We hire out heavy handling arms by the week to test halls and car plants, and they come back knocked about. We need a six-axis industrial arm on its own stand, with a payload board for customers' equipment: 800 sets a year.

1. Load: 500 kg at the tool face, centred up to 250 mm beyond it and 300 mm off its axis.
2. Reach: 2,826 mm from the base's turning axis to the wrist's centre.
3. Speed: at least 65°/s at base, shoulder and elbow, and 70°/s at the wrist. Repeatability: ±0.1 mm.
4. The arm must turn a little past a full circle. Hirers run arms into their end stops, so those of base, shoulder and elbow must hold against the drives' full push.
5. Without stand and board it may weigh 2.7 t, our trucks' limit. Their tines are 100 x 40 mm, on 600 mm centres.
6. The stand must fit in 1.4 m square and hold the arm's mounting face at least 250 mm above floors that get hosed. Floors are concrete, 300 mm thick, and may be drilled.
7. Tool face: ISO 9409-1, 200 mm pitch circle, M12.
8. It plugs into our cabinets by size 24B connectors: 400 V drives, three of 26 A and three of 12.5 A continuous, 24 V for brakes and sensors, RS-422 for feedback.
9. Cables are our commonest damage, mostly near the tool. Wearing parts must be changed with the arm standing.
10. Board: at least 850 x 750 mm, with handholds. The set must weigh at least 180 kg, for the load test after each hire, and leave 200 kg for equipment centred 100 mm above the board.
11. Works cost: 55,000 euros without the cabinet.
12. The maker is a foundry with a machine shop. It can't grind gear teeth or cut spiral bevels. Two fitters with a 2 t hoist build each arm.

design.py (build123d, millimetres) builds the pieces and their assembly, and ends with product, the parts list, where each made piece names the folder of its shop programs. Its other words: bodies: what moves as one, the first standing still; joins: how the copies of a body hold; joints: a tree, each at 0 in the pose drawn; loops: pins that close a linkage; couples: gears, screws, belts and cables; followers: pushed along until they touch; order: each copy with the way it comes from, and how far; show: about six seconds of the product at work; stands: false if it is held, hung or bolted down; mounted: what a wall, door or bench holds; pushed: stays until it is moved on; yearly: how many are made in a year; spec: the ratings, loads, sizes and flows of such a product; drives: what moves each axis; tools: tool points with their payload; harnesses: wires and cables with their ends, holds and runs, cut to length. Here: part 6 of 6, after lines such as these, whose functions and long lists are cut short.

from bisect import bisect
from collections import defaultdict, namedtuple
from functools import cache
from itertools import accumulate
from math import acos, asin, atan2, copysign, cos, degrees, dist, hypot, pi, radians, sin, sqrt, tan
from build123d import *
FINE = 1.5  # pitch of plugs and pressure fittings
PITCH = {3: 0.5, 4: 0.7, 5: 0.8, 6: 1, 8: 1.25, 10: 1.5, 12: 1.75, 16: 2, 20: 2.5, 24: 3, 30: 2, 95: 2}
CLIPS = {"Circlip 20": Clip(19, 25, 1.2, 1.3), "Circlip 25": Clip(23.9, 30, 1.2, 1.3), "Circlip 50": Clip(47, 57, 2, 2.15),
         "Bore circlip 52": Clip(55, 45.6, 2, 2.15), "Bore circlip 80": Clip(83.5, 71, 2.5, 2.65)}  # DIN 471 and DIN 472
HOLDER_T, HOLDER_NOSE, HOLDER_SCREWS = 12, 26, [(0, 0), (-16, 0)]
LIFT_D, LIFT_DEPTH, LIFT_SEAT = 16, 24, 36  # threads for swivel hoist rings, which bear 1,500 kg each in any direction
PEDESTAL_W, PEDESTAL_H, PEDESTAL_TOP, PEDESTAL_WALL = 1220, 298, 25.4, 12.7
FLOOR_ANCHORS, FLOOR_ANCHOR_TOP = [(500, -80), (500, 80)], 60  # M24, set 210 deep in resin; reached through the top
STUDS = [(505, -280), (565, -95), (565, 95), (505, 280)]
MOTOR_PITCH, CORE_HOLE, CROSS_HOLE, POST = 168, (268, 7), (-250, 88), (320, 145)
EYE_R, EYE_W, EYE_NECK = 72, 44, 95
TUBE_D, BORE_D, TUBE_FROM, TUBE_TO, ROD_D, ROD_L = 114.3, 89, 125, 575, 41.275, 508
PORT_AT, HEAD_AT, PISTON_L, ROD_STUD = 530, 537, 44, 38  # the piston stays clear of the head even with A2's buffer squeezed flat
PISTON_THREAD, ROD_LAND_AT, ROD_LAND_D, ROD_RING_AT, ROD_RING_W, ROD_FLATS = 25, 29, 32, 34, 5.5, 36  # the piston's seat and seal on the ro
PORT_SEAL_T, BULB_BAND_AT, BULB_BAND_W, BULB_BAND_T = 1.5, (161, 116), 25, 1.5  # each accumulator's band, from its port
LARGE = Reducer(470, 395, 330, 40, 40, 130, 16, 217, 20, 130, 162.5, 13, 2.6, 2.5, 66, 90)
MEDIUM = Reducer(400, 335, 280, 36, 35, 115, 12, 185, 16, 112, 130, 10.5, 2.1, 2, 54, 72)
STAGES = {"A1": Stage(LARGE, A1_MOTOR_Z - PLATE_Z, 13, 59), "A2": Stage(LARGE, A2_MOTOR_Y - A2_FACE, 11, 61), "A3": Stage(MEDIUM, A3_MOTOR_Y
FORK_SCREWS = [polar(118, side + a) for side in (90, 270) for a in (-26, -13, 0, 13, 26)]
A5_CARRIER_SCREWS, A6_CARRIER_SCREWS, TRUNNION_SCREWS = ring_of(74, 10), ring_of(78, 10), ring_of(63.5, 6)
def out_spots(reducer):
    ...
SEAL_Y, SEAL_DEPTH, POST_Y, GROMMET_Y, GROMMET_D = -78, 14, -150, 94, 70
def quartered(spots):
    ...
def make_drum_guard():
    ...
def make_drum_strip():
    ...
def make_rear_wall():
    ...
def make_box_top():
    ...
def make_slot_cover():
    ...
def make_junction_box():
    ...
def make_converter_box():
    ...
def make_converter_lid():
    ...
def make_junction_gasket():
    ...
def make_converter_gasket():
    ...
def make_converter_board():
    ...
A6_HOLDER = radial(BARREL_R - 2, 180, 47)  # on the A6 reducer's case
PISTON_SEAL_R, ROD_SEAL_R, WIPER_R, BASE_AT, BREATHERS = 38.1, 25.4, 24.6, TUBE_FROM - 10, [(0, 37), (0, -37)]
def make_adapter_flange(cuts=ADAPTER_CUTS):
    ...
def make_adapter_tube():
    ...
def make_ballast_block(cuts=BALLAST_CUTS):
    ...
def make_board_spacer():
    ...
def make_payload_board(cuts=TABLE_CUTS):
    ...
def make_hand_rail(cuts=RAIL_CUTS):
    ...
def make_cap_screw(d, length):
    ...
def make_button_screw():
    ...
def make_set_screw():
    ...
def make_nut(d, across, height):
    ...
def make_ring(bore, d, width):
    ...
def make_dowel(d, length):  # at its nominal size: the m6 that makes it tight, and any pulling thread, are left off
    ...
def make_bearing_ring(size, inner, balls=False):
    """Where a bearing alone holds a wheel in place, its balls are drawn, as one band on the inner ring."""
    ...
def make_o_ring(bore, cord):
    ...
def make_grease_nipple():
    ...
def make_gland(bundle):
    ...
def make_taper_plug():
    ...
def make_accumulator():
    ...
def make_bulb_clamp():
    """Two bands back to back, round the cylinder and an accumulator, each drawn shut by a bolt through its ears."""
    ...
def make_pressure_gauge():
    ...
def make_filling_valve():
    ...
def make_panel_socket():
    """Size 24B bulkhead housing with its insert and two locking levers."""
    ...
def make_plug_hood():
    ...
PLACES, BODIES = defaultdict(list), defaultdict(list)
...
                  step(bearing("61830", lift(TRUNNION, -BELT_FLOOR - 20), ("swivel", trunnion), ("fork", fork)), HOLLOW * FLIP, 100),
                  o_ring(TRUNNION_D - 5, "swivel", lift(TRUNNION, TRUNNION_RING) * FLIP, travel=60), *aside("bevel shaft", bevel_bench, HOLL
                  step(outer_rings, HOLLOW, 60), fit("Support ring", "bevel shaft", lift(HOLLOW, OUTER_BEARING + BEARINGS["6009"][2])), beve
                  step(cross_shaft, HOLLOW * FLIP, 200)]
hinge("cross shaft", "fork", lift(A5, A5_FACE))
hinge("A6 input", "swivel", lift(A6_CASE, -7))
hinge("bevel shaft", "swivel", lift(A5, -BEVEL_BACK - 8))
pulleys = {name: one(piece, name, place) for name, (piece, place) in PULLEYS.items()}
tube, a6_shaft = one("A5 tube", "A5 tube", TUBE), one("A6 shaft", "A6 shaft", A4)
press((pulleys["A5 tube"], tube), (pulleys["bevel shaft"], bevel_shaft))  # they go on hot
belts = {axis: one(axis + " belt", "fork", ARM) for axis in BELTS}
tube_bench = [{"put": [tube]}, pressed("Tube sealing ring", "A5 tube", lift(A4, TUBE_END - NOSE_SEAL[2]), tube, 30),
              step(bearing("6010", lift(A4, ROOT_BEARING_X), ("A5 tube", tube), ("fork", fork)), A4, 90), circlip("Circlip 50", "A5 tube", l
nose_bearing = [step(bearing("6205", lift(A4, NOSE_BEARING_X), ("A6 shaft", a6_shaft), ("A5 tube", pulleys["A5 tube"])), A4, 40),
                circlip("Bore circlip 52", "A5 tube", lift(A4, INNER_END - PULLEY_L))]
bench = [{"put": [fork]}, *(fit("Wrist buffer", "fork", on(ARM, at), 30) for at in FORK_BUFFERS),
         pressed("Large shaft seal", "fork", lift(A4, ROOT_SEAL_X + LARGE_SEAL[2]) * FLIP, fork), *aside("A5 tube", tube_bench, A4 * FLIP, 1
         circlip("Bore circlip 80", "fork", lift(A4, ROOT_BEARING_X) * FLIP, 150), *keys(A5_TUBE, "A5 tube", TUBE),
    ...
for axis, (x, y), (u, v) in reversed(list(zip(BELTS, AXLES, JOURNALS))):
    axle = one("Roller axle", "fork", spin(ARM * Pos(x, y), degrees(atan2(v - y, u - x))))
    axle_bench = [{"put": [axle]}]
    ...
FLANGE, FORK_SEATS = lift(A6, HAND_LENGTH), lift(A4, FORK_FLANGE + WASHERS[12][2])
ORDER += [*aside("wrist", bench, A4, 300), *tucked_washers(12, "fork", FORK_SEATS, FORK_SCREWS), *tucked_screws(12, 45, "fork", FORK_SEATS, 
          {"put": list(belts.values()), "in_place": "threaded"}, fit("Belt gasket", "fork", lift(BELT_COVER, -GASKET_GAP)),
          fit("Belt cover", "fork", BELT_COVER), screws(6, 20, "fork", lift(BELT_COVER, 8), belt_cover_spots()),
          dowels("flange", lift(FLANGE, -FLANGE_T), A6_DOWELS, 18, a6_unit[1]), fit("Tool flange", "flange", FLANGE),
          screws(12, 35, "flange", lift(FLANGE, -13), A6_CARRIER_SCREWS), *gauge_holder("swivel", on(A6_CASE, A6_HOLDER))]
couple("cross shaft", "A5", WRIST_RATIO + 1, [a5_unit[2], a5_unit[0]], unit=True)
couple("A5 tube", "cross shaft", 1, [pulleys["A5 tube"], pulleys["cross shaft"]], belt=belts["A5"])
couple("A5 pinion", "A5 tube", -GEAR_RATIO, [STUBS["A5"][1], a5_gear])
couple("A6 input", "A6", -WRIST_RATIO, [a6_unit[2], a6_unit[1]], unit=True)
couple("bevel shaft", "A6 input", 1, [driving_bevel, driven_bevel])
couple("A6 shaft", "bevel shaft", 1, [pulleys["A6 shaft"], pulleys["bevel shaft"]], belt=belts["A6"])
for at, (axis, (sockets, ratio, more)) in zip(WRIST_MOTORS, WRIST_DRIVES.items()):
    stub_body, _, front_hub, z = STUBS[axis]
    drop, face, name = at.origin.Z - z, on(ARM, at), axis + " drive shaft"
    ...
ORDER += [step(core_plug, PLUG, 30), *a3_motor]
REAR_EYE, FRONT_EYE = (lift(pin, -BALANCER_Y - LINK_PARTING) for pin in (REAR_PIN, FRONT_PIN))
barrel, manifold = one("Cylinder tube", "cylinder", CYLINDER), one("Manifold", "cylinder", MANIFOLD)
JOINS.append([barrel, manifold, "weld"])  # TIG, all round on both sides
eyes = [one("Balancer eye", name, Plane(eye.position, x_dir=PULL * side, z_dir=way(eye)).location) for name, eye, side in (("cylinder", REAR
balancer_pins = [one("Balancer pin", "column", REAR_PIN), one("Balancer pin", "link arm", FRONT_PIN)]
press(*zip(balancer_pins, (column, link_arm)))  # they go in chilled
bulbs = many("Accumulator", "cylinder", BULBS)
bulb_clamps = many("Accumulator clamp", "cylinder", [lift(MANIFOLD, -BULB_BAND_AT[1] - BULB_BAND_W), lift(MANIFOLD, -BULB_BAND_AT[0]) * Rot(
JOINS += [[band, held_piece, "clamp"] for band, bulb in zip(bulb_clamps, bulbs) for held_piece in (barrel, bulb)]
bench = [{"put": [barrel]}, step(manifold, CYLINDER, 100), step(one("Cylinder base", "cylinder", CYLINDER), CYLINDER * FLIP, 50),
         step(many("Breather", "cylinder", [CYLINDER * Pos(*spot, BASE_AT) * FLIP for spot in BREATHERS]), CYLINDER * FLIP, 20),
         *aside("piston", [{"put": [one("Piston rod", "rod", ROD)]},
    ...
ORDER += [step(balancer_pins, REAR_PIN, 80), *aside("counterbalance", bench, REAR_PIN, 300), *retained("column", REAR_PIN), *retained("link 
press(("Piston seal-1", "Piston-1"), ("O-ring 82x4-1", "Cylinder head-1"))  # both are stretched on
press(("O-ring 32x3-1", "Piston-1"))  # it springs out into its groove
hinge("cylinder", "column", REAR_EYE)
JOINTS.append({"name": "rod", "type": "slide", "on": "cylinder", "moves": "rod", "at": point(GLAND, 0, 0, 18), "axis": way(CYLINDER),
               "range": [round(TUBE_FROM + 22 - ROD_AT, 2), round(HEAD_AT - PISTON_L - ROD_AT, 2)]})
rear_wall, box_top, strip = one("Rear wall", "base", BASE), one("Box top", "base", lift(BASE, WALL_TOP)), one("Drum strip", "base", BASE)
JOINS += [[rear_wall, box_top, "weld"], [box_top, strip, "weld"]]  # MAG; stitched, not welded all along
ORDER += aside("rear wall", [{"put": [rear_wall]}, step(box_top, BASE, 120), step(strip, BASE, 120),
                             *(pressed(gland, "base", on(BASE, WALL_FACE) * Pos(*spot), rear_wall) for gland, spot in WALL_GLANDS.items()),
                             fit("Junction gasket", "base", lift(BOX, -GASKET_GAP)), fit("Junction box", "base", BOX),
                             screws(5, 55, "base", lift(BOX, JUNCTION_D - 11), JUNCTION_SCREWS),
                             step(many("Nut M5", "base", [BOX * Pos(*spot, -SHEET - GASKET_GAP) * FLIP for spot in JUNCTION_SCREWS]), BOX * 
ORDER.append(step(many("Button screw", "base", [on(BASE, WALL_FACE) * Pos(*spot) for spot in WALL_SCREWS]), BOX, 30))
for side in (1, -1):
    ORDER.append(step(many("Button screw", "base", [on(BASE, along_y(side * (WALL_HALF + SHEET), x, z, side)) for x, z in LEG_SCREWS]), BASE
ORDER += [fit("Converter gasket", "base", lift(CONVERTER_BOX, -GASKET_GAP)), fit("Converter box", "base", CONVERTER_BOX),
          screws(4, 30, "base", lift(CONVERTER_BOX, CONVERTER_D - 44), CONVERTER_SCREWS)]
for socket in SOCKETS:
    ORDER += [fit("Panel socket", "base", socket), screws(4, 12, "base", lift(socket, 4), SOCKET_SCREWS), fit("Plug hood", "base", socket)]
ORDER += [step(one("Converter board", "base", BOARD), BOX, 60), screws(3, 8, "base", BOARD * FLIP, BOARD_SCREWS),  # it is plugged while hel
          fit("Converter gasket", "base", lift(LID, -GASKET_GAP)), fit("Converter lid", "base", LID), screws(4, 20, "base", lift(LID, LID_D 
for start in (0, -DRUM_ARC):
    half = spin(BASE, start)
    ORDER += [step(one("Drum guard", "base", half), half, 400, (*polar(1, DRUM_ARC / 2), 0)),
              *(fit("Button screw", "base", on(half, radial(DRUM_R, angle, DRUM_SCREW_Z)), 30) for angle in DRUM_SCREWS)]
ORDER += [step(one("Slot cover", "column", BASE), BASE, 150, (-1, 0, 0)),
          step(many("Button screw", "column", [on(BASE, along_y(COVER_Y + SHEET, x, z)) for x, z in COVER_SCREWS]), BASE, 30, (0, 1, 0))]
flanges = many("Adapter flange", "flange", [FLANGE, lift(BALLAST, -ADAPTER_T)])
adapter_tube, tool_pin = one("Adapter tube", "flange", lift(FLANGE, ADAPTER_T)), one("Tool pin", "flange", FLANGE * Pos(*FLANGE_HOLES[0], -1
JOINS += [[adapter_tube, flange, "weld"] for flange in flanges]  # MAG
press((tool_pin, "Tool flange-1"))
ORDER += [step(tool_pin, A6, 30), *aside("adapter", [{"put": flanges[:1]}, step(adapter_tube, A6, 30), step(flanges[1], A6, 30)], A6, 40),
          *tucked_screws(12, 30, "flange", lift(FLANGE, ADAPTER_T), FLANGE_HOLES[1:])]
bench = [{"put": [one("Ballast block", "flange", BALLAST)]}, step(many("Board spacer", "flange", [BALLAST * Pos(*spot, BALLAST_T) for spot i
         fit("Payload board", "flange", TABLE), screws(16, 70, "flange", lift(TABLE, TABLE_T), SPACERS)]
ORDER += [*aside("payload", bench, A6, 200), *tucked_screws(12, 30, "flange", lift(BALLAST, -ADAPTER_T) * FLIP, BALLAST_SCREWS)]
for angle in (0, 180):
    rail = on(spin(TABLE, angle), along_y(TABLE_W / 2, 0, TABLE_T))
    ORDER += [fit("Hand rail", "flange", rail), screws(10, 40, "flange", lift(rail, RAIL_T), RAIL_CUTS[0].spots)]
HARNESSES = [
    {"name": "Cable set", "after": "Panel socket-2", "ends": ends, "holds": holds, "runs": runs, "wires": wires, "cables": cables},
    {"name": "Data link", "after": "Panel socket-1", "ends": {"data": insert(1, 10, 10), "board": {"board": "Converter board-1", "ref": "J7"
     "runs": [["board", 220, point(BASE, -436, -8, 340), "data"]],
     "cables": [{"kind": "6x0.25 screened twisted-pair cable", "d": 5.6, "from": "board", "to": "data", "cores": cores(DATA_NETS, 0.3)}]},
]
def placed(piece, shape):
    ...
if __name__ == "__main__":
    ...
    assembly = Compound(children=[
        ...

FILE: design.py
        *placed("Set screw", make_set_screw()),  # Set screw
        *placed("Grease nipple", make_grease_nipple()),  # Grease nipple
        *placed("Accumulator", make_accumulator()),  # Accumulator
        *placed("Accumulator clamp", make_bulb_clamp()),  # Accumulator clamp
        *placed("Bonded seal M20", make_ring(20.7, 28, PORT_SEAL_T)),  # Bonded seal M20
        *placed("Bonded seal M12", make_ring(12.7, 18, PORT_SEAL_T)),  # Bonded seal M12
        *placed("Taper plug", make_taper_plug()),  # Taper plug
        *placed("Pressure gauge", make_pressure_gauge()),  # Pressure gauge
        *placed("Filling valve", make_filling_valve()),  # Filling valve
        *placed("Bearing NNF5010 inner", make_bearing_ring("NNF5010", True)),  # Bearing NNF5010 inner
        *placed("Bearing NNF5010 outer", make_bearing_ring("NNF5010", False)),  # Bearing NNF5010 outer
        *placed("Rear wall", make_rear_wall()),  # Rear wall
        *placed("Box top", make_box_top()),  # Box top
        *placed("Drum strip", make_drum_strip()),  # Drum strip
        *placed("Junction box", make_junction_box()),  # Junction box
        *placed("Junction gasket", make_junction_gasket()),  # Junction gasket
        *placed("Converter gasket", make_converter_gasket()),  # Converter gasket
        *placed("Motor gland", make_gland(22)),  # Motor gland
        *placed("Resolver gland", make_gland(16)),  # Resolver gland
        *placed("Nut M5", make_nut(5, 8, 4.7)),  # Nut M5
        *placed("Button screw", make_button_screw()),  # Button screw
        *placed("Converter box", make_converter_box()),  # Converter box
        *placed("Converter board", make_converter_board()),  # Converter board
        *placed("Converter lid", make_converter_lid()),  # Converter lid
        *placed("Panel socket", make_panel_socket()),  # Panel socket
        *placed("Plug hood", make_plug_hood()),  # Plug hood
        *placed("Drum guard", make_drum_guard()),  # Drum guard
        *placed("Slot cover", make_slot_cover()),  # Slot cover
        *placed("Adapter flange", make_adapter_flange()),  # Adapter flange
        *placed("Adapter tube", make_adapter_tube()),  # Adapter tube
        *placed("Tool pin", make_dowel(12, 24)),  # Tool pin
        *placed("Ballast block", make_ballast_block()),  # Ballast block
        *placed("Board spacer", make_board_spacer()),  # Board spacer
        *placed("Payload board", make_payload_board()),  # Payload board
        *placed("Hand rail", make_hand_rail()),  # Hand rail
        *placed("O-ring 390x3", make_o_ring(390, 3)),  # O-ring 390x3
        *placed("O-ring 170x5", make_o_ring(170, 5)),  # O-ring 170x5
        *placed("O-ring 330x3", make_o_ring(330, 3)),  # O-ring 330x3
        *placed("O-ring 220x3", make_o_ring(220, 3)),  # O-ring 220x3
        *placed("O-ring 210x3", make_o_ring(210, 3)),  # O-ring 210x3
        *placed("O-ring 200x3", make_o_ring(200, 3)),  # O-ring 200x3
        *placed("O-ring 175x3", make_o_ring(175, 3)),  # O-ring 175x3
        *placed("O-ring 100x3", make_o_ring(100, 3)),  # O-ring 100x3
        *placed("O-ring 32x3", make_o_ring(32, 3)),  # O-ring 32x3
        *placed("O-ring 82x4", make_o_ring(82, 4)),  # O-ring 82x4
        *placed("Screw M16x70", make_cap_screw(16, 70)),  # Screw M16x70
        *placed("Screw M20x70", make_cap_screw(20, 70)),  # Screw M20x70
        *placed("Screw M12x40", make_cap_screw(12, 40)),  # Screw M12x40
        *placed("Screw M8x12", make_cap_screw(8, 12)),  # Screw M8x12
        *placed("Screw M12x30", make_cap_screw(12, 30)),  # Screw M12x30
        *placed("Screw M12x60", make_cap_screw(12, 60)),  # Screw M12x60
        *placed("Screw M16x60", make_cap_screw(16, 60)),  # Screw M16x60
        *placed("Screw M10x60", make_cap_screw(10, 60)),  # Screw M10x60
        *placed("Screw M12x70", make_cap_screw(12, 70)),  # Screw M12x70
        *placed("Screw M10x55", make_cap_screw(10, 55)),  # Screw M10x55
        *placed("Screw M6x25", make_cap_screw(6, 25)),  # Screw M6x25
        *placed("Screw M8x35", make_cap_screw(8, 35)),  # Screw M8x35
        *placed("Screw M8x20", make_cap_screw(8, 20)),  # Screw M8x20
        *placed("Screw M12x50", make_cap_screw(12, 50)),  # Screw M12x50
        *placed("Screw M6x20", make_cap_screw(6, 20)),  # Screw M6x20
        *placed("Screw M12x45", make_cap_screw(12, 45)),  # Screw M12x45
        *placed("Screw M12x35", make_cap_screw(12, 35)),  # Screw M12x35
        *placed("Screw M10x45", make_cap_screw(10, 45)),  # Screw M10x45
        *placed("Screw M10x35", make_cap_screw(10, 35)),  # Screw M10x35
        *placed("Screw M5x55", make_cap_screw(5, 55)),  # Screw M5x55
        *placed("Screw M4x30", make_cap_screw(4, 30)),  # Screw M4x30
        *placed("Screw M3x8", make_cap_screw(3, 8)),  # Screw M3x8
        *placed("Screw M4x20", make_cap_screw(4, 20)),  # Screw M4x20
        *placed("Screw M4x12", make_cap_screw(4, 12)),  # Screw M4x12
        *placed("Screw M10x40", make_cap_screw(10, 40)),  # Screw M10x40
    ])

# ---------------------------------------------------------------- the product
CREAM, GREY, BLACK = "#d3d19c paint", "#7f8892 paint", "#232323 paint"
IRON, CAST_ALLOY, ALLOY = "ductile iron", "aluminium A356", "aluminium 6061-T6"
MILD, STRUCTURAL, SHEET_STEEL = "mild steel S235", "structural steel S355", "steel DC01"
CARBON, TEMPERED, CASE_STEEL = "steel C45", "alloy steel 42CrMo4", "case-hardening steel 16MnCr5"


def made(material, finish, *names, **more):
    return {name: {"folder": name.lower().replace(" ", "_"), "material": material, "finish": finish, **more} for name in names}


def sold_as(title, parts, **more):
    """The parts of one bought unit, each with its grams and what else it needs."""
    return {name: {"bought": title, "material": "steel", "finish": "steel", **more, **(data if isinstance(data, dict) else {"grams": data})} for name, data in parts.items()}


def nuts(d, spots, start, end):
    return [{"male": False, "d": d, "pitch": PITCH[d], "from": [x, y, start], "to": [x, y, end]} for x, y in spots]


def studs(d, start, end, pitch=None):
    return [{"male": True, "d": d, "pitch": pitch or PITCH[d], "from": [0, 0, start], "to": [0, 0, end]}]


def main_reducer(name, title, reducer, case, carrier, disc, crank, race):
    threads = nuts(reducer.out_screw, out_spots(reducer), reducer.height, reducer.height - 1.7 * reducer.out_screw)
    return sold_as(title, {name + " case": {"grams": case, "finish": CREAM}, name + " carrier": {"grams": carrier, "threads": threads}, name + " inner disc": disc,
                           name + " outer disc": disc, name + " bearing": race, **{axis + " reducer crank": crank for axis in STAGES if STAGES[axis].reducer is reducer},
                           name + " seal": {"grams": 250, "material": "rubber FKM", "finish": "black rubber"}})


def motor_unit(name, title, housing, stator, rotor, brake):
    return sold_as(title, {name: {"grams": housing, "material": "aluminium", "finish": BLACK}, name + " stator": {"grams": stator, "finish": "copper"},
                           name + " rotor": rotor, name + " brake": brake, name + " resolver": 300, name + " bearing": 290})


HOLDER_THREADS = [{"male": False, "d": 6, "pitch": PITCH[6], "from": point(A6_HOLDER.location, *spot, 0), "to": point(A6_HOLDER.location, *spot, -15)} for spot in HOLDER_SCREWS]
PIECES = {
    **made(IRON, CREAM, "Base", "Column", "Link arm"),
    **made(CAST_ALLOY, CREAM, "Forearm", "Wrist fork", "Swivel housing", "Belt cover"),
    **made(ALLOY, CREAM, "Input housing", "A5 cover", "Core plug", "Junction box", "Converter box", "Converter lid", "Gauge holder"),
    **made(SHEET_STEEL, CREAM, "Drum guard", "Drum strip", "Rear wall", "Box top", "Slot cover"),
    **made(MILD, GREY, "Pedestal top", "Pedestal wall", "Pedestal rib", "Pedestal foot", "Adapter flange", "Adapter tube", "Ballast block"),
    **made(STRUCTURAL, CREAM, "Anchor plate", "Stop dog", "Manifold"),
    **made(CASE_STEEL, "steel", "A1 pinion", "A2 pinion", "A3 pinion", "A4 pinion", "A5 pinion", "A4 gear", "A5 gear", "Bevel gear"),
    **made(TEMPERED, "steel", "A5 tube", "A6 shaft", "A6 stub", "Cross shaft", "Bevel shaft", "Roller axle", "Balancer pin", "Dog pin", "Stop pin"),
    **made(TEMPERED, "steel", "Stop anvil", threads=studs(10, -18, -3)),
    **made(TEMPERED, CREAM, "Tool flange"),
    **made(CARBON, "steel", "Trunnion", "Tube pulley", "Shaft pulley", "Bevel pulley", "Belt roller"),
    **made(CARBON, CREAM, "Pin retainer"),
    **made(CARBON, CREAM, "A5 cap", threads=studs(20, -68, -53)),
    **made(CARBON, CREAM, "Cable post", threads=studs(16, -26, -4)),
    **made(CARBON, CREAM, "Balancer eye", threads=[{"male": False, "d": 30, "pitch": PITCH[30], "from": [EYE_NECK, 0, 0], "to": [EYE_NECK - 42, 0, 0]}]),
    **made(STRUCTURAL, CREAM, "Cylinder tube", threads=nuts(95, [(0, 0)], TUBE_FROM, TUBE_FROM + 20) + nuts(95, [(0, 0)], TUBE_TO, TUBE_TO - 20)),
    **made(CARBON, CREAM, "Cylinder base", threads=studs(30, EYE_NECK - ROD_STUD, BASE_AT - 4) + studs(95, TUBE_FROM + 22, TUBE_FROM + 5)),
    **made(CARBON, CREAM, "Cylinder head", threads=studs(95, TUBE_TO - 22, TUBE_TO - 5)),
    **made(CARBON, "steel", "Piston", threads=nuts(30, [(0, 0)], 0, PISTON_THREAD)),
    **made(TEMPERED, "chrome", "Piston rod", threads=studs(30, 0, PISTON_THREAD) + studs(30, ROD_L, ROD_L - 33)),
    **made("FR4", "green", "Converter board"),
    **made("rubber NBR", "black rubber", "Belt gasket", "Junction gasket", "Converter gasket"),
    **made(ALLOY, GREY, "Payload board", "Hand rail", "Board spacer"),
    **{name: {"bought": "ISO4762 " + name.split()[1]} for name in PLACES if name.startswith("Screw M")},
    **{name: {"bought": "ORING " + name.split()[1], "material": "rubber NBR"} for name in PLACES if name.startswith("O-ring")},

    **{name: {"bought": title} for name, title in {
        "Anchor stud": "ROD M16x90", "Anchor nut": "ISO4032 M16", "Foundation bolt": "ISO4017 M24x70", "Washer M24": "ISO7089 M24",
        "Locating pin": "ISO2338 20x70", "Tool pin": "ISO2338 12x24", "Button screw": "ISO7380 M6x12",
        "Floor nut": "ISO4032 M24", "Washer M10": "ISO7089 M10", "Washer M12": "ISO7089 M12",
        "Cross pin": "ISO2338 8x45", "Nut M5": "ISO4032 M5", "Set screw": "ISO4026 M8x16"}.items()},
    **sold_as("sealed ball bearing 20 x 42 x 12 (6004-2RS C4)", {"Bearing 6004 inner": 22, "Bearing 6004 outer": 47}),
    **sold_as("sealed ball bearing 25 x 52 x 15 (6205-2RS C4)", {"Bearing 6205 inner": 42, "Bearing 6205 outer": 88}),
    **sold_as("sealed ball bearing 45 x 75 x 16 (6009-2RS C4)", {"Bearing 6009 inner": 80, "Bearing 6009 outer": 165}),
    **sold_as("ball bearing 50 x 80 x 16 (6010 C4)", {"Bearing 6010 inner": 85, "Bearing 6010 outer": 175}),
    **sold_as("sealed ball bearing 150 x 190 x 20 (61830-2RS C4)", {"Bearing 61830 inner": 400, "Bearing 61830 outer": 800}),
    **sold_as("sealed two-row cylindrical roller bearing 50 x 80 x 40 (NNF 5010-2LS)", {"Bearing NNF5010 inner": 260, "Bearing NNF5010 outer": 490}),
    **sold_as("needle roller bearing 25 x 33 x 16 (NK25/16)", {"Needle bearing": 36}),
    **sold_as("parallel key DIN 6885-3 A 14 x 6 x 22", {"Key": 13}),
    **{name: {"bought": f"circlip DIN {471 + (clip.rim < clip.groove)} {name.split()[-1]} x {clip.thick}", "material": "spring steel", "finish": "blackened steel", "flexible": True}
       for name, clip in CLIPS.items()},
    **sold_as("resin anchor stud M24, grade 8.8, for 210 mm in concrete", {"Floor anchor": 210}, threads=studs(24, 0, -FLOOR_ANCHOR_TOP)),
    **sold_as("wide washer ISO 7093 M8", {"Washer M8": 6}),
    **sold_as("shim ring 45 x 54 x 0.5, picked from a set for the mesh", {"Bevel shim": 3}),
    **sold_as("support ring DIN 988 45 x 55 x 3", {"Support ring": 18}),
    **sold_as("stock steel flange 159 x 138 x 1.5 for toothed pulleys", {"Pulley flange": 58}),
    **sold_as("thin nut ISO 8675 M30 x 2", {"Lock nut": 130}, threads=nuts(30, [(0, 0)], 0, 15)),
    **sold_as("grease nipple DIN 71412 A M6", {"Grease nipple": 3}, threads=studs(6, 0, -5.5)),
    **sold_as("breather M8 with water-repellent filter", {"Breather": 8}, threads=studs(8, 0, -6)),
    **sold_as("hardened dowel with pulling thread ISO 8735 12 m6 x 40", {"Pull dowel": 33}),
    **sold_as("hardened dowel with pulling thread ISO 8735 10 m6 x 40", {"Axle pin": 23}),
    **sold_as("filler plug M16 x 1.5 with sealing ring and 0.2 bar relief valve", {"Vent plug": 24}, threads=studs(16, 0, -12, FINE)),
    **sold_as("magnetic screw plug DIN 908 M16 x 1.5 with sealing ring", {"Screw plug": 24}, threads=studs(16, 0, -12, FINE)),
    **sold_as("taper plug DIN 906 M16 x 1.5, coated with sealant", {"Taper plug": 13}, threads=studs(16, 0, -10, FINE)),
    **sold_as("plastic blanking plug M16", {"Thread plug": 8}, material="PA6", finish="#d3d19c plastic", threads=studs(LIFT_D, 0, -16)),
    **sold_as("zeroing gauge cartridge M10 with short feeler", {"Short gauge cartridge": 32}, threads=studs(10, 0, -14), finish="blackened steel"),
    **sold_as("zeroing gauge cartridge M10 with long feeler", {"Long gauge cartridge": 34}, threads=studs(10, 0, -14), finish="blackened steel"),
    **sold_as("steel-cased radial shaft seal 40 x 62 x 8", {"Shaft seal": 25}, material="rubber FKM", finish="black rubber"),
    **sold_as("steel-cased radial shaft seal 25 x 47 x 7", {"Small shaft seal": 15}, material="rubber FKM", finish="black rubber"),
    **sold_as("steel-cased radial shaft seal 50 x 68 x 8", {"Large shaft seal": 25}, material="rubber FKM", finish="black rubber"),
    **sold_as("steel-cased sealing cap 47 x 7", {"Sealing cap": 16}, material="rubber NBR", finish="black rubber"),
    **sold_as("hydraulic piston lip seal for an 89 bore, 400 bar", {"Piston seal": 13}, material="TPU", finish="blue plastic"),
    **sold_as("hydraulic rod lip seal for a 1-5/8 inch rod, 400 bar", {"Rod seal": 6}, material="TPU", finish="blue plastic"),
    **sold_as("wiper lip for a 1-5/8 inch rod", {"Wiper": 3}, material="TPU", finish="blue plastic"),
    **sold_as("hard back-up ring for an 89 bore", {"Back-up ring": 2}, material="TPU", finish="blue plastic"),
    **sold_as("hard back-up ring for a 32 mm rod", {"Rod back-up ring": 0.5}, material="TPU", finish="blue plastic"),
    **sold_as("bronze-filled guide tape 1.5 thick, cut for an 89 bore", {"Piston band": 12}, material="PTFE", finish="brown plastic", flexible=True),
    **sold_as("bronze-filled guide tape 1.5 thick, cut for a 1-5/8 inch rod", {"Rod band": 6}, material="PTFE", finish="brown plastic", flexible=True),
    **sold_as("split IP65 cable entry for a 40 mm hole, pierced for 37 wires", {"Motor gland": 18}, material="TPE", finish="black rubber"),
    **sold_as("split IP65 cable entry for a 40 mm hole, pierced for 6 cables", {"Resolver gland": 20}, material="TPE", finish="black rubber"),
    **sold_as("steel-cased lip sealing ring 25 x 33 x 4 for needle bearings", {"Sealing ring": 2}, material="rubber NBR", finish="black rubber"),
    **sold_as("steel-cased lip sealing ring 30 x 37 x 4", {"Tube sealing ring": 3}, material="rubber NBR", finish="black rubber"),
    **sold_as("split cable grommet for a 70 mm hole", {"Grommet": 70}, material="TPE", finish="#c8c9b8 plastic"),
    **sold_as("split grommet for NW 23 conduit in a 104 mm hole", {"Conduit grommet": 170}, material="TPE", finish="black rubber"),
    **sold_as("split grommet for NW 17 conduit in a 69 mm hole", {"Small conduit grommet": 65}, material="TPE", finish="black rubber"),
    **sold_as("polyurethane stop buffer 48 x 30 with M10 stud", {"Buffer": 95}, material="TPU", finish="black rubber", threads=studs(10, 0, -14)),
    **sold_as("polyurethane ring buffer 80 x 40, for a 40 mm pin", {"A1 buffer": 185}, material="TPU", finish="black rubber"),
    **sold_as("polyurethane stop buffer 42 x 12 with M10 stud", {"Wrist buffer": 40}, material="TPU", finish="black rubber", threads=studs(10, 0, -14)),
    **sold_as("split conduit clamp NW 29 with M10 stud", {"Wide conduit clamp": 110}, material="PA6", finish="black plastic", threads=studs(10, 0, -14)),
    **sold_as("split conduit clamp NW 23 with M10 stud", {"Narrow conduit clamp": 95}, material="PA6", finish="black plastic", threads=studs(10, 0, -14)),
    **sold_as("split conduit clamp NW 17 with M10 stud", {"Small conduit clamp": 80}, material="PA6", finish="black plastic", threads=studs(10, 0, -14)),
    **sold_as("diaphragm accumulator 3.5 l, 250 bar, nitrogen", {"Accumulator": 11000}, finish=CREAM, threads=studs(20, 0, -15, FINE)),
    **sold_as("pressure gauge 0 to 315 bar", {"Pressure gauge": 150}, threads=studs(12, 0, -12, FINE)),
    **sold_as("filling valve with rupture disc, 250 bar", {"Filling valve": 70}, threads=studs(12, 0, -12, FINE)),
    **sold_as("bonded seal 20.7 x 28 x 1.5, steel with a nitrile lip", {"Bonded seal M20": 3}),
    **sold_as("bonded seal 12.7 x 18 x 1.5, steel with a nitrile lip", {"Bonded seal M12": 1.5}),
    **sold_as("twin band clamp 114 and 174, 25 wide, with two M6 bolts", {"Accumulator clamp": 380}, finish=CREAM),
    **sold_as("heavy-duty connector, size 24B", {"Panel socket": 380, "Plug hood": 650}, material="aluminium", finish=CREAM),
    **sold_as("high-capacity polyurethane toothed belt AT10 with high-flex steel cords, 16 wide, 1480 long", {"A5 belt": 170}, material="TPU", finish="#a89a6c plastic"),
    **sold_as("high-capacity polyurethane toothed belt AT10 with high-flex steel cords, 16 wide, 1280 long", {"A6 belt": 150}, material="TPU", finish="#a89a6c plastic"),
    **sold_as("drive shaft with two sprung plunging constant-velocity joints, booted and greased for life, 150 N m, 3,600 rpm at 8 degrees", {
        "Drive shaft": 2500, "Joint hub": 600, "Large boot band": 9, "Small boot band": 4,
        **{boot: {"grams": 25, "material": "rubber NBR", "finish": "black rubber"} for boot in ("Joint boot", "Bent joint boot")}}),
    **motor_unit("Main motor", "AC servomotor 400 V 8.2 kW 3000 rpm (3600 at most), 48 N m at stall, 150 N m peak, with 24 V brake, resolver and temperature sensor",
                 11000, 14500, 11000, 3000),
    **motor_unit("Wrist motor", "AC servomotor 400 V 4.5 kW 3000 rpm, 22 N m at stall, 65 N m peak, with 24 V brake, resolver and temperature sensor",
                 6500, 6000, 4500, 2000),
    **main_reducer("Large reducer", "two-stage cycloidal reducer 210:1 (A1) or 256:1 (A2), 470 mm, with main bearings and oil plugs", LARGE, 44000, 48000, 10500, 3500, 5200),
    **main_reducer("Elbow reducer", "two-stage cycloidal reducer 256:1, 400 mm, with main bearings and oil plugs", MEDIUM, 35000, 31000, 6000, 2600, 3500),
    **sold_as("hollow-shaft cycloidal reducer 120:1, 270 mm, with tapered roller main bearings and seals", {
        "A4 reducer case": {"grams": 9500, "finish": CREAM, "threads": nuts(12, FORK_SCREWS, 68, 42)},
        "A4 reducer carrier": 8500, "A4 reducer input": 1300, "A4 reducer bearing": 2100}),
    **sold_as("cycloidal reducer 120:1, 270 mm, with tapered roller main bearings and seals", {
        "A5 reducer case": {"grams": 12000, "finish": CREAM}, "A5 reducer input": 500, "A5 reducer bearing": 2100,
        "A5 reducer carrier": {"grams": 14000, "threads": nuts(12, A5_CARRIER_SCREWS, 65, 39) + nuts(20, [(0, 0)], 57, 30)}}),
    **sold_as("cycloidal reducer 119:1, 244 mm, with tapered roller main bearings and seals", {
        "A6 reducer case": {"grams": 8700, "finish": CREAM, "threads": HOLDER_THREADS}, "A6 reducer input": 3000, "A6 reducer bearing": 1600,
        "A6 reducer carrier": {"grams": 15000, "threads": nuts(12, A6_CARRIER_SCREWS, 87, 63)}}),
}
PIECES["Pedestal top"]["threads"] = nuts(16, quartered(STUDS), 0, PEDESTAL_TOP)
PIECES["Forearm"]["threads"] = [{"male": False, "d": 16, "pitch": PITCH[16], "from": [POST[0], POST_Y, POST[1]], "to": [POST[0], POST_Y + 30, POST[1]]}]

ROBOT_GRAMS, STAND_GRAMS, PAYLOAD_GRAMS = 2385000, 535000, 215000  # the pedestal with its plates, and the adapter with its board, are estimates

product = {
    "name": "Six-axis industrial robot, 500 kg",
    "yearly": 800,
    "pieces": PIECES,
    "bodies": BODIES,
    "joins": JOINS,
    "joints": JOINTS,
    "couples": COUPLES,
    "loops": [{"between": ["rod", "link arm"], "at": point(FRONT_EYE), "axis": way(FRONT_EYE)}],
    "followers": [{"joint": "stop dog", "between": ["Stop dog-1", "Stop pin-1"], "pushed": True}],
    "drives": DRIVES,
    "tools": [{"on": "Tool flange-1", "at": point(FLANGE), "payload_kg": 500}],
    "harnesses": HARNESSES,
    "order": ORDER,
    "show": [{"move": {"A2": -8.3, "A3": 1, "A5": 7.3}, "seconds": 1.2},
             {"move": {"A1": 70, "A2": -40, "A3": 16, "A5": 24, "A6": 90}, "seconds": 1.8},
             {"move": {"A1": 35, "A2": -45, "A3": -5, "A4": 45, "A5": -100, "A6": 0}, "seconds": 2.2},
             {"move": {"A1": 0, "A2": 0, "A3": 0, "A4": 0, "A5": 0}, "seconds": 2}],
    "stands": False,
    "mounted": feet + floor_anchors,
    "spec": {"grams": ROBOT_GRAMS + STAND_GRAMS + PAYLOAD_GRAMS,
             "loads": [{"on": "Tool flange-1", "newtons": 4905, "way": [0, 0, -1], "at": point(FLANGE)}, {"in": barrel, "bar": 250}]},
}
